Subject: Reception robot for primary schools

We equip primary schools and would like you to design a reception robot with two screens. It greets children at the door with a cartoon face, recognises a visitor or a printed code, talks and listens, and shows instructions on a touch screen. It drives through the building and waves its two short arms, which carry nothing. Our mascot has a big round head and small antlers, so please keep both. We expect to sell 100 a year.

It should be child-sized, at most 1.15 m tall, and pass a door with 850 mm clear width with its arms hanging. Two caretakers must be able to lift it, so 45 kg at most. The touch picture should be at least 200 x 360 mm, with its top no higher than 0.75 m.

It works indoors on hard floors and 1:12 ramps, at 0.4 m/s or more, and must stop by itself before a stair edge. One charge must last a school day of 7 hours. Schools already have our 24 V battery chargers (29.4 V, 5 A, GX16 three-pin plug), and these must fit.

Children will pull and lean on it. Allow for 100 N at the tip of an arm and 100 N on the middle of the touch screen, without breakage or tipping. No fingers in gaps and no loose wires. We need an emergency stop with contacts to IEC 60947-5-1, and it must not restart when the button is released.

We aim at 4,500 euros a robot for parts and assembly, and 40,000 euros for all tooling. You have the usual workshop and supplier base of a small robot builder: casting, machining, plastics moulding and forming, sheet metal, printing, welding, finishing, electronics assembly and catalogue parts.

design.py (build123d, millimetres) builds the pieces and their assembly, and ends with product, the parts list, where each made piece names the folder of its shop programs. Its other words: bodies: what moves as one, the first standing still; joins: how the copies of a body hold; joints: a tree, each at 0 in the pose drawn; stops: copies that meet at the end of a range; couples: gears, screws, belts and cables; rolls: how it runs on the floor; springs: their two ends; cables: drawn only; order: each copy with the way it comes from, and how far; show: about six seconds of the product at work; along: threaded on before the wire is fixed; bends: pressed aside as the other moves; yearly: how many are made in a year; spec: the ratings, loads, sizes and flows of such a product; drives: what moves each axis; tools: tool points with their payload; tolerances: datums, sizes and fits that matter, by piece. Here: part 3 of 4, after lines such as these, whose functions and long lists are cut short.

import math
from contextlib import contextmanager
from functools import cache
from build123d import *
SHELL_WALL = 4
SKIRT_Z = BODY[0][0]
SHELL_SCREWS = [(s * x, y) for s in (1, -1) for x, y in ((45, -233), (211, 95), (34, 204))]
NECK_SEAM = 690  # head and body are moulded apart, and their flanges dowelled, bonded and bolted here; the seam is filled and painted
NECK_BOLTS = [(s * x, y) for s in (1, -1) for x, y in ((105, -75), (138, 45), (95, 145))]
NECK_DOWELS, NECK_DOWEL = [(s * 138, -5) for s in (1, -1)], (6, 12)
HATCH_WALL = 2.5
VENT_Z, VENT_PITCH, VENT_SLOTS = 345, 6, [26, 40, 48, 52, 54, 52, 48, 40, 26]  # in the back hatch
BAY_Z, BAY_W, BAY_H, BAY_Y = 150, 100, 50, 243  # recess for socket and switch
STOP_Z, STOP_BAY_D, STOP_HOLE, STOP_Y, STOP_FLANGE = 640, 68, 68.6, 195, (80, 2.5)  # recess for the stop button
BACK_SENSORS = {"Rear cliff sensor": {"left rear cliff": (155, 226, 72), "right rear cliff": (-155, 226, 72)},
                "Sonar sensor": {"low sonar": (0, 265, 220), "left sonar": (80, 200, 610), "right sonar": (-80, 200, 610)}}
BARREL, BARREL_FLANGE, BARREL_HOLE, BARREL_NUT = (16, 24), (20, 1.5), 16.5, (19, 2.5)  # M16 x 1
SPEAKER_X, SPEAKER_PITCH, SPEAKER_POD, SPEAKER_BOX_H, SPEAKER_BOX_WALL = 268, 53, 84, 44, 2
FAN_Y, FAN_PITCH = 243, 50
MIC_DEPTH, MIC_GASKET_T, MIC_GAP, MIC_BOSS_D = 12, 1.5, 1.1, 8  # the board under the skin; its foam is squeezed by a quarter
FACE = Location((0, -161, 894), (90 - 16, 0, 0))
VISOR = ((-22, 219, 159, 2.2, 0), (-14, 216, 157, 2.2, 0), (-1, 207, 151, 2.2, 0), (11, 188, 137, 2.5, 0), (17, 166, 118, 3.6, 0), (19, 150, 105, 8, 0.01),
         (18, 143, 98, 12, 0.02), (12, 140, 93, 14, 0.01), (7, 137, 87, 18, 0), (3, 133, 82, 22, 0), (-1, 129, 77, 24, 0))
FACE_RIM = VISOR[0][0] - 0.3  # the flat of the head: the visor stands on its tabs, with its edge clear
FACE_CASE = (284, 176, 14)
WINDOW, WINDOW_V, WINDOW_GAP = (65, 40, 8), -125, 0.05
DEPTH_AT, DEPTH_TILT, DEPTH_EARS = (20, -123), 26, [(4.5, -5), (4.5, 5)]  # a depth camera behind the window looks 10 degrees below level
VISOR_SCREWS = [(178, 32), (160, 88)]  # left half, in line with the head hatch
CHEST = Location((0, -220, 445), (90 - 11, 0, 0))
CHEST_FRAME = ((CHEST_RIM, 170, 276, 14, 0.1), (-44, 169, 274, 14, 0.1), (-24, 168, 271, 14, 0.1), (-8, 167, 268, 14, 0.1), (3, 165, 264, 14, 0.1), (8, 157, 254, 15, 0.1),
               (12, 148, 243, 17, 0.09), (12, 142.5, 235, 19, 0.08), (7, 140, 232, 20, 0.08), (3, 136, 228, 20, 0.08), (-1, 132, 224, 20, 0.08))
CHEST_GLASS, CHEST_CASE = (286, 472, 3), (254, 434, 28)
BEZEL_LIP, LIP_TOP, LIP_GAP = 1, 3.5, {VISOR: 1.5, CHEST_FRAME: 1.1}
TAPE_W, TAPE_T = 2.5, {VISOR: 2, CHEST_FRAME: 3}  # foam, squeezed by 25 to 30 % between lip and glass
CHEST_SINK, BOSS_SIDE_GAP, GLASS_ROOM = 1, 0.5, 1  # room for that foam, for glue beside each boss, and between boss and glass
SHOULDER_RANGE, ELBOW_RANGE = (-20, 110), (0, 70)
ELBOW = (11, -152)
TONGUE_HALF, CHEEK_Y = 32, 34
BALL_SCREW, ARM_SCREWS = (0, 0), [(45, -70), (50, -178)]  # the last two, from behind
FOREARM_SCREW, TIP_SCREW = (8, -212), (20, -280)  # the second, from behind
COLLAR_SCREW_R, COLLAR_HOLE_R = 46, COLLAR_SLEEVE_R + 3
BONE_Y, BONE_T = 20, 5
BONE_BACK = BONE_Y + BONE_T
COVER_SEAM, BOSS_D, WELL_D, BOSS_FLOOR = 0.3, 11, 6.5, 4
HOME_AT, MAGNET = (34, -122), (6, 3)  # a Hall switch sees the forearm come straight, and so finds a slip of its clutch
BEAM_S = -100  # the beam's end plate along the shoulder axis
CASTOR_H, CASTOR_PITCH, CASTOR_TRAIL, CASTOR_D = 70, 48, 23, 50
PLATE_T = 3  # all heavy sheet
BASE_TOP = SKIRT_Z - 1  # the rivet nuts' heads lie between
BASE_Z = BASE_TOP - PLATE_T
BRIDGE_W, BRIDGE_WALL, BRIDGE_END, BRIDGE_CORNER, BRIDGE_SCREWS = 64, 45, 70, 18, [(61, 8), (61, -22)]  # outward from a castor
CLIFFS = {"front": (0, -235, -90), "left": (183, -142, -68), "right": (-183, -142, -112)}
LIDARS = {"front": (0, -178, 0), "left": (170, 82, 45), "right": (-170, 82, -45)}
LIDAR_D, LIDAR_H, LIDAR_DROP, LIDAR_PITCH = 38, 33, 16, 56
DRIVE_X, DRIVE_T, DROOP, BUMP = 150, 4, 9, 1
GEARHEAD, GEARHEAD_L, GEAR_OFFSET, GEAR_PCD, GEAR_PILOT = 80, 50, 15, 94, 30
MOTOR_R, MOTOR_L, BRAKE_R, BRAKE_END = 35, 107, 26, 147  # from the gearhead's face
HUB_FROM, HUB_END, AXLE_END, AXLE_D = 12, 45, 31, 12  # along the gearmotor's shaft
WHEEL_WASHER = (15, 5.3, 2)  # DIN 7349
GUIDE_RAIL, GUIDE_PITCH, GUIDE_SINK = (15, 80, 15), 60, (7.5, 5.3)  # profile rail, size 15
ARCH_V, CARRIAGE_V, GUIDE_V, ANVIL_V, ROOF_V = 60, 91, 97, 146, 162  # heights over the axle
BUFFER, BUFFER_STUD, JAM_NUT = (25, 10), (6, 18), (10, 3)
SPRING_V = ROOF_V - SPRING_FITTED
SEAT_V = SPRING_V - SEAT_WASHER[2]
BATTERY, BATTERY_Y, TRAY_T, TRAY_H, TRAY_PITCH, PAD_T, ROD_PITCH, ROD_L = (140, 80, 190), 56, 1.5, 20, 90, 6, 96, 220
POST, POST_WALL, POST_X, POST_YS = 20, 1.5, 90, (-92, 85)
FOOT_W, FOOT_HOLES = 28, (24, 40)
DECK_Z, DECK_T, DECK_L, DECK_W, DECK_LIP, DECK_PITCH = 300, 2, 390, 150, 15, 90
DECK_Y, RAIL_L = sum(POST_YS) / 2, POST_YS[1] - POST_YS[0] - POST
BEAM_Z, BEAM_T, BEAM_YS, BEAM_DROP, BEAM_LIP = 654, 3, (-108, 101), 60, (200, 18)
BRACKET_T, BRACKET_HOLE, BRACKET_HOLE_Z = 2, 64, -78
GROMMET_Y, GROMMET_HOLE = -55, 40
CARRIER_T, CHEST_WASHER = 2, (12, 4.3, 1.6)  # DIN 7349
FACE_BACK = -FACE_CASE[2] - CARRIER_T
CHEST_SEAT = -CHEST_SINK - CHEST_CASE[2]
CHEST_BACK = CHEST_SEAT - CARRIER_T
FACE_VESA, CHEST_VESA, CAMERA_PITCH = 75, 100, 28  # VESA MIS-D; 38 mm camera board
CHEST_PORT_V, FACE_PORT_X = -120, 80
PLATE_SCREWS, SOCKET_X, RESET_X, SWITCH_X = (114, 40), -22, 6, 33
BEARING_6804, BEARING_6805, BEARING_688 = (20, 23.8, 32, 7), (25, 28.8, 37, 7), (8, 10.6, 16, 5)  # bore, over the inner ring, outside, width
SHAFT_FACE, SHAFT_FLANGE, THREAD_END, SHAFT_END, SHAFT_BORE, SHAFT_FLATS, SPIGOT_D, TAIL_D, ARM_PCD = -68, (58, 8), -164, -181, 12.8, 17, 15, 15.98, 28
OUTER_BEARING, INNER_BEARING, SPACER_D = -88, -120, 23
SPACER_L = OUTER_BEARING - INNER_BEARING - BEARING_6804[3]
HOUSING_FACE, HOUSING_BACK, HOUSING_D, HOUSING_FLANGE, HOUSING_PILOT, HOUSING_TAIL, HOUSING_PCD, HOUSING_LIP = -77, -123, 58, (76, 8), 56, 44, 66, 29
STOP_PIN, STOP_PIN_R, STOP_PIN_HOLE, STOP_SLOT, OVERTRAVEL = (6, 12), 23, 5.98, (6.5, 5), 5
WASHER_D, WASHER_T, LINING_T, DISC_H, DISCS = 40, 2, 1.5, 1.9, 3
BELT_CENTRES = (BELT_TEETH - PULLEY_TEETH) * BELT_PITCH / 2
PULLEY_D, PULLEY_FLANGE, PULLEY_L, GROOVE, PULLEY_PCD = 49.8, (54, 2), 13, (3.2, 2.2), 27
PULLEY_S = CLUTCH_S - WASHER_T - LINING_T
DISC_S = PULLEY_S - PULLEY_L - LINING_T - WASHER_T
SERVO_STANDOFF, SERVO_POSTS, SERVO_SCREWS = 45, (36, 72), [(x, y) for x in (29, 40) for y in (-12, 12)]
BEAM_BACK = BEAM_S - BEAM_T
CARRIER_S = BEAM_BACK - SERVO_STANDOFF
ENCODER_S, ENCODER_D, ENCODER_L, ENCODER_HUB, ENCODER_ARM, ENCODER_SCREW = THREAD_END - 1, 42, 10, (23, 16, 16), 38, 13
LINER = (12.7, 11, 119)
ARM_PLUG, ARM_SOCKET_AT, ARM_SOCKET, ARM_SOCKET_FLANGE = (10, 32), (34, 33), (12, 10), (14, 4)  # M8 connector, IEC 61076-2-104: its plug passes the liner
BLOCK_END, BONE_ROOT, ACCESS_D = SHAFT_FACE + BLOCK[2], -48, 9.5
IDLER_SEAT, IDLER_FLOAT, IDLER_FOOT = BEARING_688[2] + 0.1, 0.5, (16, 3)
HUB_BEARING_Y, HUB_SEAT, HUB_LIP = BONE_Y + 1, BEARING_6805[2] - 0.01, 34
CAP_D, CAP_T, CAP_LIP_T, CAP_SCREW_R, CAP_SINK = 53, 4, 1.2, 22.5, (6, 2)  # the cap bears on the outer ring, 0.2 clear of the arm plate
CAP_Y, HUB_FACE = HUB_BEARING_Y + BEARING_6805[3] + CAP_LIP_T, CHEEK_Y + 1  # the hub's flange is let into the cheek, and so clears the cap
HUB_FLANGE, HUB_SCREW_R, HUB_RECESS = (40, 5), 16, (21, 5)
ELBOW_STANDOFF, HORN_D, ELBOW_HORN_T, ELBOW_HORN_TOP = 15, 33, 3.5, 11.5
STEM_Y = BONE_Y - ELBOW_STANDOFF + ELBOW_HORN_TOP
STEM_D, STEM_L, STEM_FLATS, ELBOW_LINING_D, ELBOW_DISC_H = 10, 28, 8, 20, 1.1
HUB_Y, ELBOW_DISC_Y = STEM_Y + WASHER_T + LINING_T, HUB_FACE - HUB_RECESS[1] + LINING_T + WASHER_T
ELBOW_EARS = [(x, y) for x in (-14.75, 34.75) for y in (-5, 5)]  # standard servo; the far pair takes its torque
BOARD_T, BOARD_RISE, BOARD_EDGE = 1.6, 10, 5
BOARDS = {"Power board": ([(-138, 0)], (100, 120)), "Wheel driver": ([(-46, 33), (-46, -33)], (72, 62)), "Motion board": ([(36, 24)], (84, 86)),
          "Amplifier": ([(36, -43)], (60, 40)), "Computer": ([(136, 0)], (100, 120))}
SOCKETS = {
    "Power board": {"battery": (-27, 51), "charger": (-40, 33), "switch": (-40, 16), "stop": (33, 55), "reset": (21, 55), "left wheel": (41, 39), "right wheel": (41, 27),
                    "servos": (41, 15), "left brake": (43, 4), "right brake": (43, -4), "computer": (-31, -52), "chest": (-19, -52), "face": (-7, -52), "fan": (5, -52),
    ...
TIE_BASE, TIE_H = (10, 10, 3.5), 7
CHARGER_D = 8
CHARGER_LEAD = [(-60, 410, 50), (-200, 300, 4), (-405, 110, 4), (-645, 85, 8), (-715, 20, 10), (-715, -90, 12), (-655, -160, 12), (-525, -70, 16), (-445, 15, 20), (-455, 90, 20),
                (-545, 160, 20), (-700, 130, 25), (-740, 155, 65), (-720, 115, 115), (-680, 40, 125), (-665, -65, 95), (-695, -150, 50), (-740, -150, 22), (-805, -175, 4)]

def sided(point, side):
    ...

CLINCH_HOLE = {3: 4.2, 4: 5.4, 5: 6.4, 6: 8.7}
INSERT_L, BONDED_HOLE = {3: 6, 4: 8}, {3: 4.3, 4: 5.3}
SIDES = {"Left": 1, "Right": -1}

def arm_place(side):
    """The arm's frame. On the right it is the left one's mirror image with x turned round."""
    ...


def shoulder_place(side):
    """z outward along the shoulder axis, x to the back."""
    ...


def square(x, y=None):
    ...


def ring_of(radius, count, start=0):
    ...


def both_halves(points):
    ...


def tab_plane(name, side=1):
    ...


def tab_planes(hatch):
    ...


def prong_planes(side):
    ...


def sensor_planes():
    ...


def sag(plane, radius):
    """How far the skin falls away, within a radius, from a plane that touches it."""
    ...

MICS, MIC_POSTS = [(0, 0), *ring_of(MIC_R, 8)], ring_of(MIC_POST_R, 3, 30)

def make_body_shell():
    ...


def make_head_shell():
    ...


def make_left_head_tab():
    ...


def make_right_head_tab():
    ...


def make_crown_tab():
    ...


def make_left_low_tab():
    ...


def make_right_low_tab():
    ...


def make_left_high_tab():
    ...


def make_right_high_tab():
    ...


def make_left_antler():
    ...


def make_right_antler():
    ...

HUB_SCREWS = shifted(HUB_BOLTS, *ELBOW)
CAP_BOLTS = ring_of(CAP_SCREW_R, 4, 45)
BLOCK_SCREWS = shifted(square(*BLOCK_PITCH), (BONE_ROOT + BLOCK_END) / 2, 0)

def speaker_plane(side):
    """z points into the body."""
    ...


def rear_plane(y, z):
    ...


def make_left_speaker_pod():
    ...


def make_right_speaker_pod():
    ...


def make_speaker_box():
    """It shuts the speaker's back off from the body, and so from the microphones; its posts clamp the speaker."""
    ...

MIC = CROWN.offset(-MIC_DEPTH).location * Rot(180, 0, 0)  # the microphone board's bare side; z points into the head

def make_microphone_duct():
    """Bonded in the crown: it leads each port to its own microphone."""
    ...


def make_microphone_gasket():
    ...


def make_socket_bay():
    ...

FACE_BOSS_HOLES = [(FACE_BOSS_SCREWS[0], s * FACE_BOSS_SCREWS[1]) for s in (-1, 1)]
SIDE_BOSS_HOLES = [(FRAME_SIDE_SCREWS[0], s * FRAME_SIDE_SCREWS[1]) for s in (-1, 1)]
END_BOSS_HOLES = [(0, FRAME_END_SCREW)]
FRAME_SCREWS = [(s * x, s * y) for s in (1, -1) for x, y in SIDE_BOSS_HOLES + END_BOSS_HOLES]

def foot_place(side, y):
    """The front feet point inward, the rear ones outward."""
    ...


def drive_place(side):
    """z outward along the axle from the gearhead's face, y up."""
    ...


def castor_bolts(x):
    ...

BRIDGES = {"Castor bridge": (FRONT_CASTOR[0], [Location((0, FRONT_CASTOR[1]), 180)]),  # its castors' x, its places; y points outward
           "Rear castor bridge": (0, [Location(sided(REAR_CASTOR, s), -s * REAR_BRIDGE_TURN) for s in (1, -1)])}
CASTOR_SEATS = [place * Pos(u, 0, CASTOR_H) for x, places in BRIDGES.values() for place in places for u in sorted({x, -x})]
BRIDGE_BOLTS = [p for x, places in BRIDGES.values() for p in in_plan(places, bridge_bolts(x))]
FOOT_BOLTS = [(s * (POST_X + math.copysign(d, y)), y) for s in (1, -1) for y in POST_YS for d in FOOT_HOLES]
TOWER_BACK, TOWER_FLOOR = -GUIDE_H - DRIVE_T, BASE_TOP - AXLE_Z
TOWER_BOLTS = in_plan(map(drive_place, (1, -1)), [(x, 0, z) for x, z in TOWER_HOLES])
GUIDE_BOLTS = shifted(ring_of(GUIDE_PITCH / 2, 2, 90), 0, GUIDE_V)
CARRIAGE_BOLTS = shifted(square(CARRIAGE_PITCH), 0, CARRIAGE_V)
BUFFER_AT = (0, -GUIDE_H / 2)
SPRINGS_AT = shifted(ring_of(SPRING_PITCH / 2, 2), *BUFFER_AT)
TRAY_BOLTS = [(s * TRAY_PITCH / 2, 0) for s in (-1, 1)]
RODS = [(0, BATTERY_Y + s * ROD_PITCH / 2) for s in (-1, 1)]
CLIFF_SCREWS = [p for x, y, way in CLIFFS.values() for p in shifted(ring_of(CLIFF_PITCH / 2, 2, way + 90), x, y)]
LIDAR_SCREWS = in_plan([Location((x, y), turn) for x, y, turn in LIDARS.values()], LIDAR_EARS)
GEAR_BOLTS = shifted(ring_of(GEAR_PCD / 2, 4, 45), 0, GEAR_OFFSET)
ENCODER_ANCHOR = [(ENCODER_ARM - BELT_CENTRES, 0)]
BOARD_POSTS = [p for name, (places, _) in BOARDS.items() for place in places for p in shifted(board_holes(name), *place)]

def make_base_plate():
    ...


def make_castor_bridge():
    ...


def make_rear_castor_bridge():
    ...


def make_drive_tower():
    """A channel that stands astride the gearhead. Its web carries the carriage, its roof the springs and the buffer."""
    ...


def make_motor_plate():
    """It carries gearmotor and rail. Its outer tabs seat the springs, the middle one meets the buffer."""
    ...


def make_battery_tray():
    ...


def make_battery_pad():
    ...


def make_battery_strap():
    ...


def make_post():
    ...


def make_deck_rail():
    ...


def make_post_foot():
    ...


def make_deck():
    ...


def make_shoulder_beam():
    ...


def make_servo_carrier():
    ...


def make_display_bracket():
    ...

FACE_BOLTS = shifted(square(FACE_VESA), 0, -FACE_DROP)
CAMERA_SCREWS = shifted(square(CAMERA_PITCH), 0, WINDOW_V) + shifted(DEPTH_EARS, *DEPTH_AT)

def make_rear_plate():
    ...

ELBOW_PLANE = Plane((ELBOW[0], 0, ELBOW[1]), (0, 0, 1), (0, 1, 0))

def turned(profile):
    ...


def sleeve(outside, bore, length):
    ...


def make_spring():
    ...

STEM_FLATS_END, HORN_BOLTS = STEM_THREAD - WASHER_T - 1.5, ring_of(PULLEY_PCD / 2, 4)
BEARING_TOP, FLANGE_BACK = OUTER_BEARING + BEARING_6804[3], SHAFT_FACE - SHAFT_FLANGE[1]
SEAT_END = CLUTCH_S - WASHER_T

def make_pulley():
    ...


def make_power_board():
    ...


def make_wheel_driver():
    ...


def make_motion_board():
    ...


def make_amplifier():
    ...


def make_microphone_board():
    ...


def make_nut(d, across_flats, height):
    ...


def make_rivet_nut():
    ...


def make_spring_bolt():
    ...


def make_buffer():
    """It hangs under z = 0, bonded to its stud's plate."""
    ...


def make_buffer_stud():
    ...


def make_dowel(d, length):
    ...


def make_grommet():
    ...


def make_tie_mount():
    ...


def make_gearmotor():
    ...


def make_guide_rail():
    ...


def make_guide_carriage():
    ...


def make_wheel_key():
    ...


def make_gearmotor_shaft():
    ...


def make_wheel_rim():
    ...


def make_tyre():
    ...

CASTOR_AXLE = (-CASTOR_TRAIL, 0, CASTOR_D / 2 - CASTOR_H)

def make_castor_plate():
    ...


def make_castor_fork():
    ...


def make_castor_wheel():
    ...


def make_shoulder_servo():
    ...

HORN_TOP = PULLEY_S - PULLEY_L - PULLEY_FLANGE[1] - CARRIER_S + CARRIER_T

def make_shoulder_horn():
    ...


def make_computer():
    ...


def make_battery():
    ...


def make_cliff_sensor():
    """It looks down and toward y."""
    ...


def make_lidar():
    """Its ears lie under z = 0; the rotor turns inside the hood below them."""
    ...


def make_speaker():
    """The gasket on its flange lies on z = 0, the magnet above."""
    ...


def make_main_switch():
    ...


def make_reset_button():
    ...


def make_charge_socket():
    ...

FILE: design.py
def make_arm_plug():
    (d, end), face = ARM_PLUG, ARM_SOCKET_FLANGE[1]
    return turned([(0, face - 6), (8, face - 6), (8, face), (d, face), (d, face + 7), (d - 1, face + 7), (d - 1, end - 6), (d - 2, end), (0, end)])


def make_battery_rod():
    return turned([(0, 0), (5, 0), (5, -ROD_L), (0, -ROD_L)])


# ---- Where each copy goes, in the order of assembly. Screws into metal on chassis, drives, pulleys and arms get medium thread locker
PLACES, BODIES, JOINS, JOINTS, STEPS = {}, {"chassis": []}, [], [], [[]]
HOME, FLIP, HALF_TURN = Location(), Rot(180, 0, 0), Rot(0, 0, 180)


def spot(place, *point):
    return [round(v, 3) for v in Plane(place).from_local_coords(point or (0, 0, 0))]


def heading(place, way=(0, 0, 1)):
    return [round(v, 5) for v in Plane(place).from_local_coords(Vector(way).normalized()) - place.position]


def at(place, points, z=0, turn=HOME):
    return [place * Pos(x, y, z) * turn for x, y in points]


def put(piece, places, way=None, travel=25, body="chassis", joins=()):
    """One step: copies of a piece come from the way given, or down their own z. Gives the first one's name."""
    places = [places] if isinstance(places, Location) else places
    names = [f"{piece}-{len(PLACES.get(piece, [])) + k + 1}" for k in range(len(places))]
    PLACES.setdefault(piece, []).extend(places)
    BODIES.setdefault(body, []).extend(names)
    JOINS.extend([name, *join] for name in names for join in joins)
    STEPS[-1].append({"put": names, "from": list(way or heading(places[0])), "travel": travel})
    return names[0]


def unit(parts, place, way=None, travel=25):
    """The parts of a bought unit, {piece: body}, in one step; place: one for all, or one for each."""
    places = place if isinstance(place, list) else [place] * len(parts)
    names = [put(piece, own, way, travel, body) for own, (piece, body) in zip(places, parts.items())]
    STEPS[-1][-len(names):] = [{**STEPS[-1][-1], "put": names}]
    return names


@contextmanager
def group(name, way, travel):
    STEPS.append([])
    yield
    STEPS[0].append({"group": name, "steps": STEPS.pop()})
    STEPS[-1].append({"put": ["@" + name], "from": list(way), "travel": travel})


def by_way_of(*moves, steps=1):
    """The last steps come in round a corner: the further moves, from the place outward."""
    for step in STEPS[-1][-steps:]:
        way, travel = step.pop("from"), step.pop("travel")
        step["path"] = [[round(v * travel, 3) for v in way], *map(list, moves)]


def screws(kind, d, length, places, body="chassis"):
    put(f"{kind} screw M{d}x{length}", places, None, length + 2, body)


def clinch(d, places, sheet, body="chassis"):
    put(f"Clinch nut M{d}", places, None, 5, body, [(sheet, "press")])


def inserts(d, places, boss, kind="press", body="chassis"):
    # In ABS the knurl is melted in rather than pressed; resin does not melt, so there it is set in epoxy
    put(f"Insert M{d}", places, None, INSERT_L[d] + 4, body, [(boss, kind)])


def hinge(name, on, place, axis=(0, 0, 1), **more):
    JOINTS.append({"name": name, "type": "hinge", "on": on, "moves": name, "at": spot(place), "axis": heading(place, axis), **more})


def elbow_place(side):
    return arm_place(side) * Pos((side - 1) * ELBOW[0], 0, 0) * ELBOW_PLANE.location


def servo_place(side):
    return shoulder_place(side) * Pos(BELT_CENTRES, 0, CARRIER_S - CARRIER_T)


def encoder_place(side):
    return shoulder_place(side) * Pos(0, 0, ENCODER_S) * FLIP


def arm_socket_place(side):
    return servo_place(side) * Pos(ARM_SOCKET_AT[0], -side * ARM_SOCKET_AT[1]) * FLIP


def lidar_place(name):
    x, y, turn = LIDARS[name]
    return Location((x, y, BASE_Z), (0, 0, turn))


DECK = Pos(0, DECK_Y, DECK_Z)
PACK = Pos(0, BATTERY_Y, BASE_TOP + TRAY_T + PAD_T)
BAY, FAN = rear_plane(BAY_Y, BAY_Z).location, rear_plane(FAN_Y, VENT_Z).location
SOCKET, RESET, SWITCH = BAY * Pos(SOCKET_X, 0, TRAY_T) * FLIP, BAY * Pos(RESET_X, 0, 0) * FLIP, BAY * Pos(SWITCH_X, 0, 0) * FLIP
STOP = rear_plane(STOP_Y, STOP_Z).location * FLIP


def fit_base():
    plate = put("Base plate", Pos(0, 0, BASE_Z))
    for d, points in ((3, CLIFF_SCREWS), (5, BRIDGE_BOLTS + TOWER_BOLTS + RODS), (6, FOOT_BOLTS)):
        clinch(d, at(HOME, points, BASE_Z, FLIP), plate)
    clinch(3, at(HOME, LIDAR_SCREWS, BASE_TOP), plate)
    put("Cliff sensor", [Location((x, y, BASE_TOP), (0, 0, way - 90)) for x, y, way in CLIFFS.values()])
    screws("Cap", 3, 8, at(HOME, CLIFF_SCREWS, BASE_TOP + 2))
    put("Lidar", [lidar_place(name) for name in LIDARS], (0, 0, -1))
    screws("Cap", 3, 8, at(HOME, LIDAR_SCREWS, BASE_Z - 2, FLIP))
    for piece, (x, places) in BRIDGES.items():
        for place in places:
            clinch(6, at(place, castor_bolts(x), CASTOR_H + PLATE_T), put(piece, place * Pos(0, 0, BASE_TOP), travel=40))
    screws("Cap", 5, 10, at(HOME, BRIDGE_BOLTS, BASE_TOP + PLATE_T))
    for k, seat in enumerate(CASTOR_SEATS, 1):
        place = Location(seat.position, (0, 0, -90))
        unit({"Castor plate": "chassis", "Castor fork": f"swivel {k}", "Castor wheel": f"castor {k}"}, [seat, place, place], (0, 0, -1), 40)
        for way in (1, -1):  # the fork is swivelled aside for the key
            screws("Button", 6, 10, at(seat, [p for p in square(CASTOR_PITCH) if way * p[1] > 0], -2, FLIP))
            by_way_of(Vector(heading(seat, (0, way, 0))) * BRIDGE_W)
        hinge(f"swivel {k}", "chassis", place)
        hinge(f"castor {k}", f"swivel {k}", place * Pos(*CASTOR_AXLE), (0, 1, 0))


def fit_wheel_drive(hand, side):
    """Built on the bench. The buffer is screwed down until it touches, with the robot on a flat floor, and locked."""
    slide, wheel, motor = f"{hand.lower()} suspension", f"{hand.lower()} wheel", drive_place(side)
    inward, upright = (-side, 0, 0), lambda points, v, turn=HOME: [motor * Location((x, v, z), (-90, 0, 0)) * turn for x, z in points]
    with group(f"{hand.lower()} drive", (0, 0, 1), 120):
        plate = put("Motor plate", motor, body=slide)
        clinch(4, at(motor, GUIDE_BOLTS, DRIVE_T), plate, slide)
        clinch(6, upright(SPRINGS_AT, SEAT_V - DRIVE_T, FLIP), plate, slide)
        put("Guide rail", motor, inward, 30, slide)
        screws("Cap", 4, 16, at(motor, GUIDE_BOLTS, GUIDE_SINK[1] - GUIDE_RAIL[2], FLIP), slide)
        put("Guide carriage", motor, (0, 0, -1), GUIDE_RAIL[1])
        unit({"Gearmotor": slide, "Gearmotor shaft": wheel}, motor, inward, 60)
        screws("Button", 5, 12, at(motor, GEAR_BOLTS, DRIVE_T), slide)
        with group(f"{hand.lower()} tower", (0, 0, 1), 130):
            clinch(6, upright([BUFFER_AT], ROOF_V, FLIP), put("Drive tower", motor))
            unit({"Buffer stud": "chassis", "Buffer": "chassis"}, upright([BUFFER_AT], ANVIL_V + BUFFER[1])[0], (0, 0, -1))
            put("Jam nut M6", upright([BUFFER_AT], ROOF_V + DRIVE_T))
        screws("Cap", 4, 8, at(motor, CARRIAGE_BOLTS, TOWER_BACK, FLIP))
        put("Seat washer", upright(SPRINGS_AT, SEAT_V), heading(motor), 35, slide)
        put("Spring", upright(SPRINGS_AT, SPRING_V), heading(motor), 30)
        put("Spring bolt", upright(SPRINGS_AT, SPRING_V), travel=65, body=slide)
        put("Wheel key", motor, heading(motor, (1, 0, 0)), 10, wheel)
        unit({"Wheel rim": wheel, "Tyre": wheel}, motor, travel=45)
        put("Wheel washer", motor * Pos(0, 0, HUB_END), body=wheel)
        screws("Button", 5, 25, motor * Pos(0, 0, HUB_END + WHEEL_WASHER[2]), wheel)
    screws("Cap", 5, 10, at(HOME, [p for p in TOWER_BOLTS if side * p[0] > 0], BASE_TOP + DRIVE_T))
    JOINTS.append({"name": slide, "type": "slide", "on": "chassis", "moves": slide, "at": spot(motor, 0, CARRIAGE_V, BUFFER_AT[1]), "axis": [0, 0, 1], "range": [-DROOP, BUMP]})
    hinge(wheel, slide, motor, (0, 0, side))


def fit_battery():
    tray = Pos(0, BATTERY_Y, BASE_TOP)
    clinch(4, at(tray, TRAY_BOLTS, TRAY_T), put("Battery tray", tray))
    screws("Button", 4, 8, at(tray, TRAY_BOLTS, -PLATE_T, FLIP))
    put("Battery pad", tray * Pos(0, 0, TRAY_T))
    put("Battery", PACK, travel=100)
    put("Battery rod", at(HOME, RODS, BASE_Z - 4 + ROD_L))
    put("Battery strap", PACK * Pos(0, 0, BATTERY[2]))
    put("Lock nut M5", at(HOME, RODS, PACK.position.Z + BATTERY[2] + PLATE_T))


def fit_frame():
    corners = [(side, y) for y in POST_YS for side in (1, -1)]
    with group("frame", (0, 0, 1), 220):
        beam = put("Shoulder beam", HOME)
        posts = [put("Post", foot_place(*corner) * Pos(0, 0, PLATE_T), (0, 0, -1), joins=[(beam, "weld")]) for corner in corners]
        for corner, post in zip(corners, posts):
            put("Post foot", foot_place(*corner), (0, 0, -1), joins=[(post, "weld")])
        for k, side in enumerate((1, -1)):
            put("Deck rail", Location((side * POST_X, POST_YS[0] + POST / 2, DECK_Z - POST / 2), (-90, 0, 0)), (side, 0, 0), joins=[(post, "weld") for post in posts[k::2]])
        put("Display bracket", CHEST, (0, -1, 0), joins=[(post, "weld") for post in posts[:2]])
        for side in (1, -1):
            clinch(4, at(shoulder_place(side), ring_of(COLLAR_SCREW_R, 3, 60), BEAM_BACK, FLIP), beam)
        put("Grommet", Pos(0, GROMMET_Y, BEAM_Z))
    for y in POST_YS:
        screws("Cap", 6, 12, at(HOME, [p for p in FOOT_BOLTS if p[1] == y], BASE_TOP + PLATE_T))
        by_way_of((0, 0, 150), (0, math.copysign(250, y), 0))


def fit_boards():
    with group("deck", (1, 0, 0), 320):
        put("Board standoff", at(DECK, BOARD_POSTS), (0, 0, -1), 12, joins=[(put("Deck", DECK), "press")])
    screws("Button", 4, 30, at(DECK, square(2 * POST_X, DECK_PITCH), DECK_T))
    put("Lock nut M4", at(DECK, square(2 * POST_X, DECK_PITCH), -POST, FLIP), travel=12)
    for name, (places, _) in BOARDS.items():
        put(name, at(DECK, places, BOARD_RISE))
    screws("Button", 3, 6, at(DECK, BOARD_POSTS, BOARD_RISE + BOARD_T))
    by_way_of((0, 0, 40), (450, 0, 0))


def tie_mount(x, y, z, out):
    """Its x is the cable's way, upward."""
    return Plane((x, y, z), (0, 0, 1), out).location


LIP_TIES = {1: {"charger": -170, "switch": -150, "reset": -125, "right lidar": -112, "right rear cliff": -66, "battery": -50, "left motor": -24, "left hall": -12, "left brake": 0,
                "low sonar": 40, "left rear cliff": 60, "left lidar": 112},
            -1: {"right cliff": -69, "right motor": -56, "right hall": -43, "right brake": -30, "front lidar": -15, "front cliff": 0, "left encoder": 16, "right encoder": 34,
                 "left cliff": 55}}
POST_TIES = {"fan": (-1, 1, 410), "stop": (-1, 1, 520), "left arm": (1, 1, 460), "right arm": (-1, 1, 460),  # side, front or rear, height
             "left angle": (1, 0, 470), "right angle": (-1, 0, 470), "left home": (1, 1, 435), "right home": (-1, 1, 435), "left sonar": (1, 1, 490), "right sonar": (-1, 1, 490)}
FACE_TIES, FACE_TIE_V = {"face supply": -45, "face video": 45, "microphones": 20}, -62
TIES = {**{name: tie_mount(x, DECK_Y + way * DECK_W / 2, DECK_Z + DECK_LIP - TIE_BASE[0] / 2, (0, way, 0)) for way, row in LIP_TIES.items() for name, x in row.items()},
        **{name: tie_mount(side * (POST_X - POST / 2), POST_YS[row], z, (-side, 0, 0)) for name, (side, row, z) in POST_TIES.items()},
        **{name: FACE * Plane((x, FACE_TIE_V, FACE_BACK), (0, 1, 0), (0, 0, -1)).location for name, x in FACE_TIES.items()}}


def fit_ties():
    for row in LIP_TIES.values():
        put("Tie mount", [TIES[name] for name in row], travel=200, joins=[("Deck-1", "glue")])
    for name, (side, row, _) in POST_TIES.items():
        put("Tie mount", TIES[name], joins=[(f"Post-{2 * row + 1 + (side < 0)}", "glue")])
        by_way_of((0, 300, 0))


def fit_cartridge(upper, side):
    """Two bearings carry the arm; the pulley drives it through friction linings that slip at 5 N m."""
    axis = shoulder_place(side)
    shaft, inward = axis * Rot(0, 0, 45 * side - 45), heading(axis * FLIP)
    housing = put("Shoulder housing", axis)
    rings = [unit({"Shoulder bearing outer": "chassis", "Shoulder bearing inner": upper}, axis * Pos(0, 0, INNER_BEARING), travel=50)]
    put("Outer spacer", axis * Pos(0, 0, OUTER_BEARING - SPACER_L), travel=45)
    put("Inner spacer", axis * Pos(0, 0, OUTER_BEARING - SPACER_L), travel=45, body=upper)
    rings.append(unit({"Shoulder bearing outer": "chassis", "Shoulder bearing inner": upper}, axis * Pos(0, 0, OUTER_BEARING)))
    put("Circlip", axis * Pos(0, 0, BEARING_TOP))
    with group(f"{upper} shaft", heading(axis), 115):  # the pin is pressed into the loose shaft, with its flange on the anvil
        spindle = put("Shoulder shaft", shaft, body=upper, joins=[(inner, "press") for _, inner in rings])
        pressed = [(spindle, "press")]
        put("Stop pin", at(shaft, ring_of(STOP_PIN_R, 1, 45), HOUSING_FACE - STOP_SLOT[1] + 1), body=upper, joins=pressed)
    JOINS.extend([outer, housing, "press"] for outer, _ in rings)
    put("Clutch hub", shaft * Pos(0, 0, SEAT_END), inward, 65, upper, pressed)
    for piece, s in (("Friction lining", SEAT_END), ("Pulley", PULLEY_S), ("Friction lining", PULLEY_S - PULLEY_L), ("Drive washer", DISC_S + WASHER_T)):
        put(piece, shaft * Pos(0, 0, s) * FLIP, inward, 60, upper)
    for k in range(DISCS):
        put("Disc spring", shaft * Pos(0, 0, DISC_S - (k + k % 2) * DISC_H) * (HOME if k % 2 else FLIP), inward, 60, upper)
    put("Shaft nut", shaft * Pos(0, 0, DISC_S - DISCS * DISC_H) * FLIP, inward, 60, upper)
    put("Shaft liner", shaft * Pos(0, 0, SHAFT_END - 2), travel=LINER[2], body=upper, joins=[(spindle, "glue")])  # it keeps the elbow's leads off the bore and its edges


def fit_shoulder_drive(hand, side):
    """Built, tensioned and tried on the open frame."""
    upper, driven, axis, servo = f"{hand.lower()} shoulder", f"{hand.lower()} pulley", shoulder_place(side), servo_place(side)
    pulley, inward, encoder = servo * Pos(0, 0, HORN_TOP), heading(axis * FLIP), encoder_place(side)
    with group(f"{hand.lower()} cartridge", heading(axis), 100):
        fit_cartridge(upper, side)
    screws("Cap", 4, 10, at(axis, ring_of(HOUSING_PCD / 2, 4, 45), BEAM_BACK, FLIP))
    put("Belt", axis * Pos(0, 0, PULLEY_S - (PULLEY_L + PULLEY_FLANGE[1]) / 2), inward, 55)
    with group(f"{hand.lower()} servo", inward, 55):
        clinch(3, at(servo, ENCODER_ANCHOR, CARRIER_T), put("Servo carrier", servo))
        unit({"Shoulder servo": "chassis", "Shoulder horn": driven}, servo, inward)
        screws("Cap", 3, 8, at(servo, SERVO_SCREWS, CARRIER_T))
        put("Arm socket", arm_socket_place(side))
        put("Arm socket nut", arm_socket_place(side) * Pos(0, 0, -CARRIER_T) * FLIP)
        put("Pulley", pulley, body=driven)
        screws("Cap", 3, 16, at(pulley, HORN_BOLTS, PULLEY_L), driven)
        put("Servo standoff", at(servo, square(*SERVO_POSTS), CARRIER_T))
        screws("Cap", 4, 10, at(servo, square(*SERVO_POSTS), 0, FLIP))
    by_way_of((0, 0, -130), (300 * side, 0, 0))
    screws("Button", 4, 8, at(servo, square(*SERVO_POSTS), CARRIER_T + SERVO_STANDOFF + BEAM_T))
    unit({"Shoulder encoder": "chassis", "Encoder hub": upper}, encoder)  # it reads the shaft itself, so a slip of the clutch loses no angle
    put("Set screw M3x4", encoder * Location((0, -TAIL_D / 2 - 4, ENCODER_SCREW), (90, 0, 0)), travel=6, body=upper)
    screws("Button", 3, 6, at(servo, ENCODER_ANCHOR, -0.5, FLIP))
    hinge(driven, "chassis", servo, (0, 0, -side))
    hinge(upper, "chassis", axis * Pos(0, 0, OUTER_BEARING), (0, 0, -side), range=list(SHOULDER_RANGE))  # the stop pin lies 5 degrees beyond


TAB_PIECES = {"Left head tab": ("head side", 1), "Right head tab": ("head side", -1), "Crown tab": ("head top", 1), "Left low tab": ("back low", 1),
              "Right low tab": ("back low", -1), "Left high tab": ("back high", 1), "Right high tab": ("back high", -1)}
OUT_OF_HATCH = (0, 400, 0)


def fit_shell():
    """What is bonded to the polyamide is scuffed, primed and set in structural methacrylate."""
    with group("shell", (0, 0, 1), 1000):
        shell = put("Body shell", HOME)
        bonded = [(shell, "glue")]
        put("Neck dowel", at(HOME, NECK_DOWELS, NECK_SEAM - NECK_DOWEL[1] / 2), joins=[(shell, "press")])
        head = put("Head shell", HOME, joins=bonded)
        put("Washer M5", at(HOME, NECK_BOLTS, NECK_SEAM - SHELL_WALL, FLIP))
        screws("Cap", 5, 20, at(HOME, NECK_BOLTS, NECK_SEAM - SHELL_WALL - 1, FLIP))
        put("Washer M5", at(HOME, NECK_BOLTS, NECK_SEAM + SHELL_WALL))
        put("Lock nut M5", at(HOME, NECK_BOLTS, NECK_SEAM + SHELL_WALL + 1))
        by_way_of((0, 0, 130), OUT_OF_HATCH, steps=2)
        with group("microphones", heading(MIC), 70):
            inserts(3, at(MIC, MIC_POSTS), put("Microphone duct", MIC, joins=[(head, "glue")]), "glue")
            put("Microphone gasket", MIC * Pos(0, 0, -MIC_GASKET_T))
            put("Microphone board", MIC)
            screws("Button", 3, 6, at(MIC, MIC_POSTS, BOARD_T))
        by_way_of(OUT_OF_HATCH)
        put("Rivet nut", at(HOME, SHELL_SCREWS, SKIRT_Z, FLIP), joins=[(shell, "crimp")])
        for piece, tab in TAB_PIECES.items():
            place = tab_plane(*tab).location
            name = put(piece, place, heading(place * FLIP), joins=[(head, "glue")] if tab[0].startswith("head") else bonded)
            if tab[0] in ("head side", "back low"):
                by_way_of((-120 * tab[1], 0, 70), OUT_OF_HATCH)
            inserts(4, place * Pos(0, 0, -HATCH_WALL - 0.2), name)
        for hand, side in SIDES.items():
            roots = [plane.location * FLIP for plane in prong_planes(side)]
            with group(f"{hand.lower()} antler", heading(roots[0] * FLIP), 25):
                antler = put(f"{hand} antler", HOME)
                for root in roots:
                    inserts(4, root * Pos(0, 0, -1), antler, "glue")
            for root in roots:
                put("Washer M4", root * Pos(0, 0, SHELL_WALL + 0.1))
                screws("Cap", 4, 12, root * Pos(0, 0, SHELL_WALL + 0.9))
                by_way_of((-60 * side, 0, -40), OUT_OF_HATCH, steps=2)
            seat = speaker_plane(side).location
            inserts(3, at(seat, square(SPEAKER_PITCH)), put(f"{hand} speaker pod", seat, joins=bonded))
            put("Speaker", seat)
            put("Speaker box", seat, travel=40)
            screws("Cap", 3, 50, at(seat, square(SPEAKER_PITCH), SPEAKER_BOX_H))
            by_way_of((-150 * side, 0, 0), (0, 0, 120), OUT_OF_HATCH, steps=5)
        inserts(3, at(BAY, square(*PLATE_SCREWS)), put("Socket bay", BAY, joins=bonded))
        plate = put("Rear plate", BAY)
        screws("Button", 3, 6, at(BAY, square(*PLATE_SCREWS), TRAY_T))
        put("Charge socket", SOCKET, (0, -1, 0))
        by_way_of((0, -120, 0), (0, 0, -200), steps=5)
        put("Main switch", SWITCH, joins=[(plate, "snap")])
        put("Socket nut", SOCKET * Pos(0, 0, TRAY_T))
        put("Reset button", RESET)
        put("Reset nut", RESET * Pos(0, 0, -TRAY_T) * FLIP)
        by_way_of((0, -120, 0), (0, 0, -200))
        put("Stop bay", STOP * FLIP, (0, 1, 0), 40, joins=bonded)
        unit({"Stop button": "chassis", "Stop mushroom": "stop"}, STOP, travel=40)
        put("Stop nut", STOP * Pos(0, 0, -3) * FLIP)
        put("Stop contacts", STOP, (0, -1, 0))
        for piece, row in BACK_SENSORS.items():
            for plane in map(sensor_planes().get, row):
                put(piece, plane.location, travel=30)
                put("Barrel nut", plane.offset(-SHELL_WALL - sag(plane, BARREL_NUT[0] / math.sqrt(3))).location * FLIP)
    screws("Button", 5, 16, at(HOME, SHELL_SCREWS, BASE_Z, FLIP))
    JOINTS.append({"name": "stop", "type": "slide", "on": "chassis", "moves": "stop", "at": spot(STOP), "axis": [0, -1, 0], "range": [0, 5], "holds_by": ["Stop button-1", "Stop mushroom-1"]})


def fit_elbow_drive(upper, fore, side, plate):
    along, front = lambda y: elbow_place(side) * Pos(0, 0, y), (0, -1, 0)
    servo, stem = along(BONE_Y - ELBOW_STANDOFF), along(STEM_Y)
    outer, inner = unit({"Hub bearing outer": upper, "Hub bearing inner": fore}, along(HUB_BEARING_Y))
    JOINS.append([outer, plate, "press"])
    put("Bearing cap", along(CAP_Y) * FLIP, (0, 1, 0), body=upper)
    screws("Button", 3, 8, at(along(CAP_Y - CAP_SINK[1]), CAP_BOLTS), upper)
    put("Elbow hub", along(HUB_FACE) * FLIP, (0, 1, 0), body=fore, joins=[(inner, "press")])
    put("Elbow standoff", at(servo, ELBOW_EARS[2:], ELBOW_STANDOFF, FLIP), body=upper)
    with group(f"{fore} servo", front, 45):
        unit({"Elbow servo": upper, "Elbow horn": fore}, servo)
        put("Clutch stem", stem, body=fore)
        screws("Button", 3, 5, at(stem, HORN_BOLTS, WASHER_T), fore)
        put("Elbow lining", along(HUB_Y - LINING_T), travel=30, body=fore)
    screws("Cap", 3, 8, at(servo, ELBOW_EARS[2:], -2.5, FLIP), upper)
    for piece, place in (("Elbow lining", along(HUB_FACE - HUB_RECESS[1])), ("Elbow washer", along(ELBOW_DISC_Y - WASHER_T)), ("Elbow disc spring", along(ELBOW_DISC_Y + ELBOW_DISC_H) * FLIP),
                         ("Elbow disc spring", along(ELBOW_DISC_Y + ELBOW_DISC_H)), ("Elbow nut", along(ELBOW_DISC_Y + 2 * ELBOW_DISC_H))):
        put(piece, place, (0, 1, 0), body=fore)


def fit_arm(hand, side):
    """The finished arm's plug is pushed through block and liner. The arm slides over its block and is screwed to it through the holes in
    its back; the plug is screwed into its socket through the back hatch."""
    upper, fore, axis, arm = f"{hand.lower()} shoulder", f"{hand.lower()} elbow", shoulder_place(side), arm_place(side)
    facing = lambda way, points, y: [arm * Location((side * x, y, z), (-90 * way, 0, 0)) for x, z in points]
    put(f"{hand} collar", axis, travel=60)
    screws("Cap", 4, 10, at(axis, ring_of(COLLAR_SCREW_R, 3, 60), BEAM_S + 4))
    put("Arm block", axis, travel=40, body=upper)
    screws("Cap", 4, 50, at(axis, ring_of(ARM_PCD / 2, 4, 45), BLOCK_END), upper)
    put("Arm plug", arm_socket_place(side), travel=60)
    by_way_of(Vector(spot(axis, 0, -side * ARM_SOCKET_AT[1], CARRIER_S - CARRIER_T)) - arm_socket_place(side).position, Vector(heading(axis, (0, side, 0))) * ARM_SOCKET_AT[1],
              Vector(heading(axis)) * 230)
    with group(f"{hand.lower()} arm", heading(axis), 100):
        plate = put(f"{hand} arm plate", arm * Plane((0, BONE_BACK if side > 0 else BONE_Y, 0), (side, 0, 0), (0, -side, 0)).location, body=upper)
        fit_elbow_drive(upper, fore, side, plate)
        put("Home sensor", facing(-1, [HOME_AT], BONE_Y), body=upper)
        with group(f"{hand.lower()} upper front", (0, -1, 0), 90):
            cover = put(f"{hand} upper front", arm, body=upper)
            inserts(3, facing(1, ARM_SCREWS, BONE_Y), cover, "glue", upper)
            outer, _ = unit({"Elbow bearing outer": upper, "Elbow bearing inner": fore}, facing(-1, [ELBOW], BEARING_688[3] - TONGUE_HALF)[0])
            JOINS.append([outer, cover, "glue"])
        with group(f"{hand.lower()} upper rear", (0, 1, 0), 50):
            inserts(3, facing(-1, [BALL_SCREW], BONE_BACK), put(f"{hand} upper rear", arm, body=upper), "glue", upper)
        screws("Cap", 3, 16, facing(-1, [BALL_SCREW], BONE_Y - BOSS_FLOOR), upper)
        screws("Cap", 3, 16, facing(1, ARM_SCREWS, BONE_BACK + BOSS_FLOOR), upper)
        put("Idler pin", facing(1, [ELBOW], -CHEEK_Y - IDLER_FOOT[1]), (0, -1, 0), body=fore)
        for half, way, point in (("rear", 1, FOREARM_SCREW), ("front", -1, TIP_SCREW)):
            with group(f"{hand.lower()} forearm {half}", (0, way, 0), 90):
                cover = put(f"{hand} forearm {half}", arm, body=fore)
                inserts(3, facing(-way, [point], BONE_Y), cover, "glue", fore)
                if half == "rear":
                    put("Magnet", facing(-1, [HOME_AT], CHEEK_Y + MAGNET[1]), body=fore, joins=[(cover, "glue")])
        screws("Cap", 3, 10, facing(1, HUB_SCREWS, HUB_FACE + HUB_FLANGE[1]), fore)
        screws("Cap", 3, 12, facing(-1, [ELBOW], -CHEEK_Y - IDLER_FOOT[1] - BOSS_FLOOR), fore)
        for way, point in ((-1, FOREARM_SCREW), (1, TIP_SCREW)):
            screws("Cap", 3, 10, facing(way, [point], BONE_Y + way * BOSS_FLOOR), fore)
    put("Cap screw M5x16", facing(1, BLOCK_SCREWS, BONE_BACK), travel=50, body=upper)
    hinge(fore, upper, elbow_place(side) * Pos(0, 0, BONE_Y), (0, 0, side), range=list(ELBOW_RANGE), after={upper: 90})  # a hanging forearm has 15 degrees before the belly

def fit_face():
    """Display and camera are fixed in the visor, and the visor on the head: nothing of the face stands on the steel frame."""
    behind = heading(FACE * FLIP)
    with group("face", heading(FACE), 50):
        bonded = [(put("Visor", FACE), "glue")]
        put("Scanner window", FACE, joins=bonded)
        put("Visor tape", FACE * Pos(0, 0, LIP_GAP[VISOR] - TAPE_T[VISOR]), behind, joins=bonded)
        for hand, side in SIDES.items():
            inserts(4, at(FACE, [sided(p, side) for p in VISOR_SCREWS], FACE_RIM, FLIP), put(f"{hand} visor tab", FACE, behind, 40, joins=bonded))
        for place in (FACE, FACE * HALF_TURN):
            inserts(4, at(place, FACE_BOSS_HOLES, -FACE_CASE[2], FLIP), put("Face boss", place, behind, 40, joins=bonded))
        unit({"Face display": "chassis", "Face panel": "chassis"}, FACE, behind, 40)
        with group("face carrier", behind, 40):
            carrier = put("Face carrier", FACE * Pos(0, 0, FACE_BACK))
            put("Camera", FACE * Pos(0, WINDOW_V, -FACE_CASE[2]))
            put("Depth camera", FACE * Pos(*DEPTH_AT, -FACE_CASE[2]))
            screws("Cap", 2, 6, at(FACE, CAMERA_SCREWS, FACE_BACK, FLIP))
            put("Tie mount", [TIES[name] for name in FACE_TIES], joins=[(carrier, "glue")])
        screws("Button", 4, 8, at(FACE, FACE_BOLTS + both_halves(FACE_BOSS_HOLES), FACE_BACK, FLIP))
    screws("Button", 4, 10, at(FACE, both_halves(VISOR_SCREWS), FACE_RIM - SHELL_WALL, FLIP))


def fit_chest():
    behind = heading(CHEST * FLIP)
    with group("chest", heading(CHEST), 90):
        bonded = [(put("Chest frame", CHEST), "glue")]
        put("Chest tape", CHEST * Pos(0, 0, LIP_GAP[CHEST_FRAME] - TAPE_T[CHEST_FRAME]), behind, 70, joins=bonded)
        unit({"Chest display": "chassis", "Chest panel": "chassis"}, CHEST * Pos(0, 0, -CHEST_SINK), behind, 70)
        with group("chest carrier", behind, 80):  # it is the bosses' jig: they are screwed to it, and then bonded as they land in the frame's crest
            put("Chest carrier", CHEST * Pos(0, 0, CHEST_BACK))
            for k, place in enumerate((CHEST, CHEST * HALF_TURN), 1):
                for piece, points in (("Frame side boss", SIDE_BOSS_HOLES), ("Frame end boss", END_BOSS_HOLES)):
                    with group(f"{piece.lower()} {k}", heading(CHEST), 25):
                        inserts(4, at(place, points, CHEST_SEAT, FLIP), put(piece, place, joins=bonded))
            screws("Button", 4, 8, at(CHEST, FRAME_SCREWS, CHEST_BACK, FLIP))
    put("Large washer", at(CHEST, square(CHEST_VESA), CHEST_BACK - BRACKET_T, FLIP))
    screws("Cap", 4, 12, at(CHEST, square(CHEST_VESA), CHEST_BACK - BRACKET_T - CHEST_WASHER[2], FLIP))


def fit_hatches():
    put("Head hatch", HOME, (0, 1, 0), 220)
    with group("back hatch", (0, 1, 0), 180):
        duct = put("Fan duct", FAN, joins=[(put("Back hatch", HOME), "glue")])
        inserts(4, at(FAN, square(FAN_PITCH)), duct)
        unit({"Fan frame": "chassis", "Fan rotor": "fan"}, FAN)
        screws("Cap", 4, 20, at(FAN, square(FAN_PITCH), 15))
    for plane in tab_planes("head") + tab_planes("back"):
        screws("Button", 4, 10, plane.location)
    put("Charge plug", SOCKET, travel=40)
    hinge("fan", "chassis", FAN)


fit_base()
for hand in SIDES.items():
    fit_wheel_drive(*hand)
fit_battery()
fit_frame()
fit_boards()
fit_ties()
for hand in SIDES.items():
    fit_shoulder_drive(*hand)
fit_shell()
for hand in SIDES.items():
    fit_arm(*hand)
fit_face()
fit_chest()
fit_hatches()


# ---- Harness
def terminal(place, *point, way=(0, 0, 1), body="chassis"):
    """A point of a cable where its direction is given: at an end, the way that it leaves the part."""
    return [body, spot(place, *point), heading(place, way)]


def socket(board, name, copy=0):
    place = DECK * Pos(*BOARDS[board][0][copy], BOARD_RISE) if board in BOARDS else MIC
    return terminal(place, *SOCKETS[board][name], BOARD_T + (8 if board == "Computer" else 0))


def cable(d, *stations):
    """From one terminal over plain points or terminals to another."""
    through = [s if isinstance(list(s)[0], str) else ["chassis", list(s), None] for s in stations]
    for before, here, after in zip(through, through[1:], through[2:]):
        here[2] = here[2] or heading(HOME, (Vector(after[1]) - Vector(here[1])).normalized() + (Vector(here[1]) - Vector(before[1])).normalized())
    body, end, way = through[-1]
    return {"d": d, "finish": "black rubber", "through": [*through[:-1], [body, end, [-v for v in way]]]}


def jumper(d, a, b, rise):
    return cable(d, a, (Vector(a[1]) + Vector(b[1])) / 2 + Vector(0, 0, rise), b)


def tie(name, way=1):
    return terminal(TIES[name], 0, 0, TIE_H, way=(way, 0, 0))


def over_lip(name):
    """From the boards over the deck's lip and down through the tie."""
    x, y, z = TIES[name].position
    return [(x, y - math.copysign(12, y), z + 42), tie(name, -1)]


def wheel_cables(hand, side):
    name, copy, motor = hand.lower(), (1 - side) // 2, drive_place(side)

    def to_motor(lead, end, r):
        x, y, _ = TIES[f"{name} {lead}"].position
        below = [(x, 55, DECK_Z - 30), (side * end, -5, 255)] if y > 0 else [(x, -80, DECK_Z - 40), (side * end, -45, 200)]
        return [*over_lip(f"{name} {lead}"), *below, terminal(motor, 0, GEAR_OFFSET + r, end - DRIVE_X, way=(0, 1, 0), body=f"{name} suspension")]

    return [jumper(4, socket("Power board", f"{name} wheel"), socket("Wheel driver", "supply", copy), 28 + 8 * copy),
            jumper(3, socket("Motion board", f"{name} wheel"), socket("Wheel driver", "control", copy), 30 + 22 * copy),
            cable(5, socket("Wheel driver", "motor", copy), *to_motor("motor", 70, MOTOR_R)),
            cable(3, socket("Wheel driver", "hall", copy), *to_motor("hall", 55, MOTOR_R)),
            cable(3, socket("Power board", f"{name} brake"), *to_motor("brake", 33, BRAKE_R)),
            cable(3, socket("Motion board", f"{name} encoder"), *to_motor("encoder", 13, BRAKE_R))]


def to_base(lead, *rest):
    x, y, _ = TIES[lead].position
    return cable(3, socket("Motion board", lead), *over_lip(lead), (x, math.copysign(112, y), 250), *rest)


def sensor_cables():
    lidar = lambda name: terminal(lidar_place(name), 0, LIDAR_D / 2, 11, way=(0, 1, 0))
    barrel = lambda name: terminal(sensor_planes()[name].location, 0, 0, -BARREL[1], way=(0, 0, -1))
    leads = [*[to_base(f"{name} cliff", (0.8 * x, 0.85 * y, 130), terminal(HOME, x, y, BASE_TOP + 12)) for name, (x, y, _) in CLIFFS.items()],
             to_base("front lidar", (-6, -122, 85), lidar("front")), to_base("low sonar", (15, 170, 222), barrel("low sonar"))]
    for name, side in (("left", 1), ("right", -1)):
        leads += [to_base(f"{name} lidar", (136 * side, 114, 85), lidar(name)), to_base(f"{name} rear cliff", (115 * side, 150, 135), barrel(f"{name} rear cliff")),
                  cable(3, socket("Motion board", f"{name} sonar"), (32 * side, 50, 420), tie(f"{name} sonar"), (62 * side, 125, 580), barrel(f"{name} sonar"))]
    return leads


def arm_cables(hand, side):
    name, servo, axis, elbow, arm = hand.lower(), servo_place(side), shoulder_place(side), elbow_place(side), arm_place(side)
    upper, port, joint = f"{name} shoulder", lambda x: terminal(servo, x, 0, -47, way=(0, 0, -1)), arm_socket_place(side)
    low = lambda x, down, s: spot(axis, x, -side * down, s)
    tail = lambda x: [low(100 + 4 * x, 72, -150), low(104 + x, 52, -120), terminal(joint, x, 0, -ARM_SOCKET[1], way=(0, 0, -1))]

    def through_shaft(y):
        return [terminal(joint, -y, 0, ARM_PLUG[1]), low(60, 28, -222 + y), terminal(axis, y, 0, SHAFT_END - 8), terminal(axis, y, 0, BLOCK_END - 3, body=upper),
                terminal(arm, -11 * side, y, -22, way=(0.4 * side, 0, -1), body=upper)]

    return [cable(4, socket("Motion board", f"{name} arm"), (45 * side, 70, 410), tie(f"{name} arm"), (22 * side, 68, 530), port(25)),
            cable(4, port(0), low(72, 16, -212), low(82, 55, -195), *tail(-2)),
            cable(4, *through_shaft(1.5), terminal(elbow, 30, 0, -15, way=(1, 0, 0), body=upper)),
            cable(2.5, socket("Motion board", f"{name} angle"), (50 * side, -55, 410), tie(f"{name} angle"),
                  terminal(axis, 0, -side * ENCODER_D / 2, ENCODER_S - ENCODER_L / 2, way=(0, -side, 0))),
            cable(2.5, socket("Motion board", f"{name} home"), (55 * side, 72, 385), tie(f"{name} home"), (66 * side, 66, 475), *tail(2)),
            cable(2.5, *through_shaft(-2), terminal(arm, side * HOME_AT[0], -8, HOME_AT[1] + 20, way=(0, 0, -1), body=upper),
                  terminal(arm, side * HOME_AT[0], BONE_Y - 9, HOME_AT[1], way=(0, -1, 0), body=upper))]


def head_cable(d, start, x, y, *rest):
    """Up through the grommet in the shoulder beam."""
    return cable(d, start, (start[1][0] * 0.7, -45, 400), terminal(HOME, x, GROMMET_Y + y, 560), terminal(HOME, x, GROMMET_Y + y, NECK_SEAM + 10), *rest)


def harness():
    power, back = lambda name: socket("Power board", name), (0, 0, -1)
    face = lambda x: [spot(FACE, 0.9 * x, -22, -48), terminal(FACE, x, 0, -FACE_CASE[2], way=back)]
    chest = lambda x: [(3 * x, -112, 335), (3 * x, -125, 255), (2 * x, -150, 230), (x, -172, 290), terminal(CHEST, x, CHEST_PORT_V, -CHEST_CASE[2], way=back)]  # service loop
    return [
        cable(6, power("battery"), (-130, 50, 368), *over_lip("battery"), terminal(PACK, -45, 20, BATTERY[2] + 8)),
        cable(2.5, terminal(PACK, -51, 20, BATTERY[2] + 8), (-75, 62, 270), (-118, 62, 225), terminal(HOME, -POST_X - FOOT_HOLES[1], POST_YS[1] - 5, BASE_TOP + PLATE_T + 2, way=(0, -1, 1))),
        cable(4, power("charger"), *over_lip("charger"), (-60, 175, 185), terminal(SOCKET, 0, 0, -12, way=back)),
        cable(4, power("switch"), (-172, 25, 362), *over_lip("switch"), (-10, 170, 195), terminal(SWITCH, 0, 0, -17, way=back)),
        cable(3, power("reset"), *over_lip("reset"), (-105, 115, 262), (-25, 175, 205), terminal(RESET, 0, 0, -19, way=back)),
        cable(4, power("stop"), (-100, 55, 385), (-62, 62, 470), tie("stop"), (-20, 120, 610), terminal(STOP, 0, 0, -47, way=back)),
        cable(2.5, power("fan"), (-120, -20, 375), (-72, 55, 375), tie("fan"), (-70, 110, 440), (-75, 135, 380), (-80, 150, 265), (-55, 180, 265), (-30, 195, 390),
              (-8, 222, 415), terminal(FAN, 0, 36.5, 8, way=(0, 1, 0))),  # a loop of 500 lets the hatch come away before the fan is unplugged
        jumper(4, power("servos"), socket("Motion board", "servo supply"), 55),
        jumper(3, power("motion"), socket("Motion board", "supply"), 62),
        jumper(3, power("amplifier"), socket("Amplifier", "supply"), 62),
        jumper(4, power("computer"), socket("Computer", "supply"), 80),
        jumper(3, socket("Computer", "usb"), socket("Motion board", "usb"), 25),
        jumper(3, socket("Computer", "line"), socket("Amplifier", "line"), 28),
        *[cable(3, socket("Amplifier", hand.lower()), (50 * side, -15, 385), (190 * side, -25, 375), (205 * side, -37, 305), (195 * side, -37, 255),
                terminal(speaker_plane(side).location, 0, 0, SPEAKER_BOX_H + 3, way=back), terminal(speaker_plane(side).location, 0, 0, 35)) for hand, side in SIDES.items()],
        *sensor_cables(),
        cable(4, power("chest"), (-120, -62, 360), (-60, -80, 355), *chest(-15)),
        cable(5, socket("Computer", "chest"), (100, -58, 360), (60, -80, 355), *chest(15)),
        cable(3, socket("Computer", "touch"), (65, -50, 368), (20, -85, 362), *chest(3)),
        head_cable(4, power("face"), -7, 0, tie("face supply"), *face(-FACE_PORT_X)),
        head_cable(5, socket("Computer", "face"), 7, 0, tie("face video"), *face(FACE_PORT_X)),
        head_cable(3, socket("Computer", "camera"), 0, -7, terminal(FACE, 0, WINDOW_V + 34, -35), terminal(FACE, 0, WINDOW_V + 19, -9, way=(0, 1, 0))),
        head_cable(3, socket("Computer", "depth"), 0, 0, terminal(FACE, 4, WINDOW_V + 32, -35), terminal(FACE, 4, WINDOW_V + 31, -14), spot(FACE, 14, WINDOW_V + 26, 1),
                   terminal(FACE, DEPTH_AT[0], DEPTH_AT[1] + 9, 5, way=(0, 2, 1))),
        head_cable(4, socket("Computer", "microphones"), 0, 7, tie("microphones"), socket("Microphone board", "usb")),
        *[c for hand in SIDES.items() for c in wheel_cables(*hand) + arm_cables(*hand)],
        cable(CHARGER_D, terminal(SOCKET, 0, 0, 40), *CHARGER_LEAD[:-1], terminal(HOME, *CHARGER_LEAD[-1], way=(1, 1, 0))),
    ]


def copies(piece, part):
    return [place * part for place in PLACES[piece]]


if __name__ == "__main__":
    assembly = Compound(children=[
        *copies("Base plate", make_base_plate()),  # Base plate
        *copies("Cliff sensor", make_cliff_sensor()),  # Cliff sensor
        *copies("Lidar", make_lidar()),  # Lidar
        *copies("Castor bridge", make_castor_bridge()),  # Castor bridge
        *copies("Rear castor bridge", make_rear_castor_bridge()),  # Rear castor bridge
        *copies("Castor plate", make_castor_plate()),  # Castor plate
        *copies("Castor fork", make_castor_fork()),  # Castor fork
        *copies("Castor wheel", make_castor_wheel()),  # Castor wheel
        *copies("Drive tower", make_drive_tower()),  # Drive tower
        *copies("Motor plate", make_motor_plate()),  # Motor plate
        *copies("Guide rail", make_guide_rail()),  # Guide rail
        *copies("Guide carriage", make_guide_carriage()),  # Guide carriage
        *copies("Buffer", make_buffer()),  # Buffer
        *copies("Buffer stud", make_buffer_stud()),  # Buffer stud
        *copies("Gearmotor", make_gearmotor()),  # Gearmotor
        *copies("Gearmotor shaft", make_gearmotor_shaft()),  # Gearmotor shaft
        *copies("Wheel key", make_wheel_key()),  # Wheel key
        *copies("Wheel rim", make_wheel_rim()),  # Wheel rim
        *copies("Tyre", make_tyre()),  # Tyre
        *copies("Wheel washer", sleeve(*WHEEL_WASHER)),  # Wheel washer
        *copies("Spring bolt", make_spring_bolt()),  # Spring bolt
        *copies("Spring", make_spring()),  # Spring
        *copies("Battery tray", make_battery_tray()),  # Battery tray
        *copies("Battery pad", make_battery_pad()),  # Battery pad
        *copies("Battery", make_battery()),  # Battery
        *copies("Battery rod", make_battery_rod()),  # Battery rod
        *copies("Battery strap", make_battery_strap()),  # Battery strap
        *copies("Shoulder beam", make_shoulder_beam()),  # Shoulder beam
        *copies("Post", make_post()),  # Post
        *copies("Post foot", make_post_foot()),  # Post foot
        *copies("Deck rail", make_deck_rail()),  # Deck rail
        *copies("Display bracket", make_display_bracket()),  # Display bracket
        *copies("Grommet", make_grommet()),  # Grommet
        *copies("Board standoff", sleeve(CLINCH_HOLE[3], 3, BOARD_RISE)),  # Board standoff
        *copies("Microphone board", make_microphone_board()),  # Microphone board
        *copies("Microphone duct", make_microphone_duct()),  # Microphone duct
        *copies("Microphone gasket", make_microphone_gasket()),  # Microphone gasket
        *copies("Deck", make_deck()),  # Deck
        *copies("Power board", make_power_board()),  # Power board
        *copies("Wheel driver", make_wheel_driver()),  # Wheel driver
        *copies("Motion board", make_motion_board()),  # Motion board
        *copies("Amplifier", make_amplifier()),  # Amplifier
        *copies("Computer", make_computer()),  # Computer
        *copies("Tie mount", make_tie_mount()),  # Tie mount
        *copies("Servo carrier", make_servo_carrier()),  # Servo carrier
        *copies("Shoulder servo", make_shoulder_servo()),  # Shoulder servo
        *copies("Shoulder horn", make_shoulder_horn()),  # Shoulder horn
        *copies("Pulley", make_pulley()),  # Pulley
        *copies("Servo standoff", make_nut(4, 7, SERVO_STANDOFF)),  # Servo standoff
        *copies("Body shell", make_body_shell()),  # Body shell
        *copies("Head shell", make_head_shell()),  # Head shell
        *copies("Neck dowel", make_dowel(*NECK_DOWEL)),  # Neck dowel
        *copies("Rivet nut", make_rivet_nut()),  # Rivet nut
        *copies("Left head tab", make_left_head_tab()),  # Left head tab
        *copies("Right head tab", make_right_head_tab()),  # Right head tab
        *copies("Crown tab", make_crown_tab()),  # Crown tab
        *copies("Left low tab", make_left_low_tab()),  # Left low tab
        *copies("Right low tab", make_right_low_tab()),  # Right low tab
        *copies("Left high tab", make_left_high_tab()),  # Left high tab
        *copies("Right high tab", make_right_high_tab()),  # Right high tab
        *copies("Left antler", make_left_antler()),  # Left antler
        *copies("Left speaker pod", make_left_speaker_pod()),  # Left speaker pod
        *copies("Speaker", make_speaker()),  # Speaker
        *copies("Speaker box", make_speaker_box()),  # Speaker box
        *copies("Right antler", make_right_antler()),  # Right antler
        *copies("Right speaker pod", make_right_speaker_pod()),  # Right speaker pod
        *copies("Socket bay", make_socket_bay()),  # Socket bay
        *copies("Rear plate", make_rear_plate()),  # Rear plate
        *copies("Charge socket", make_charge_socket()),  # Charge socket
        *copies("Main switch", make_main_switch()),  # Main switch
        *copies("Reset button", make_reset_button()),  # Reset button
        *copies("Reset nut", make_nut(12, 14, 3)),  # Reset nut
        *copies("Socket nut", make_nut(16, 18, 2)),  # Socket nut
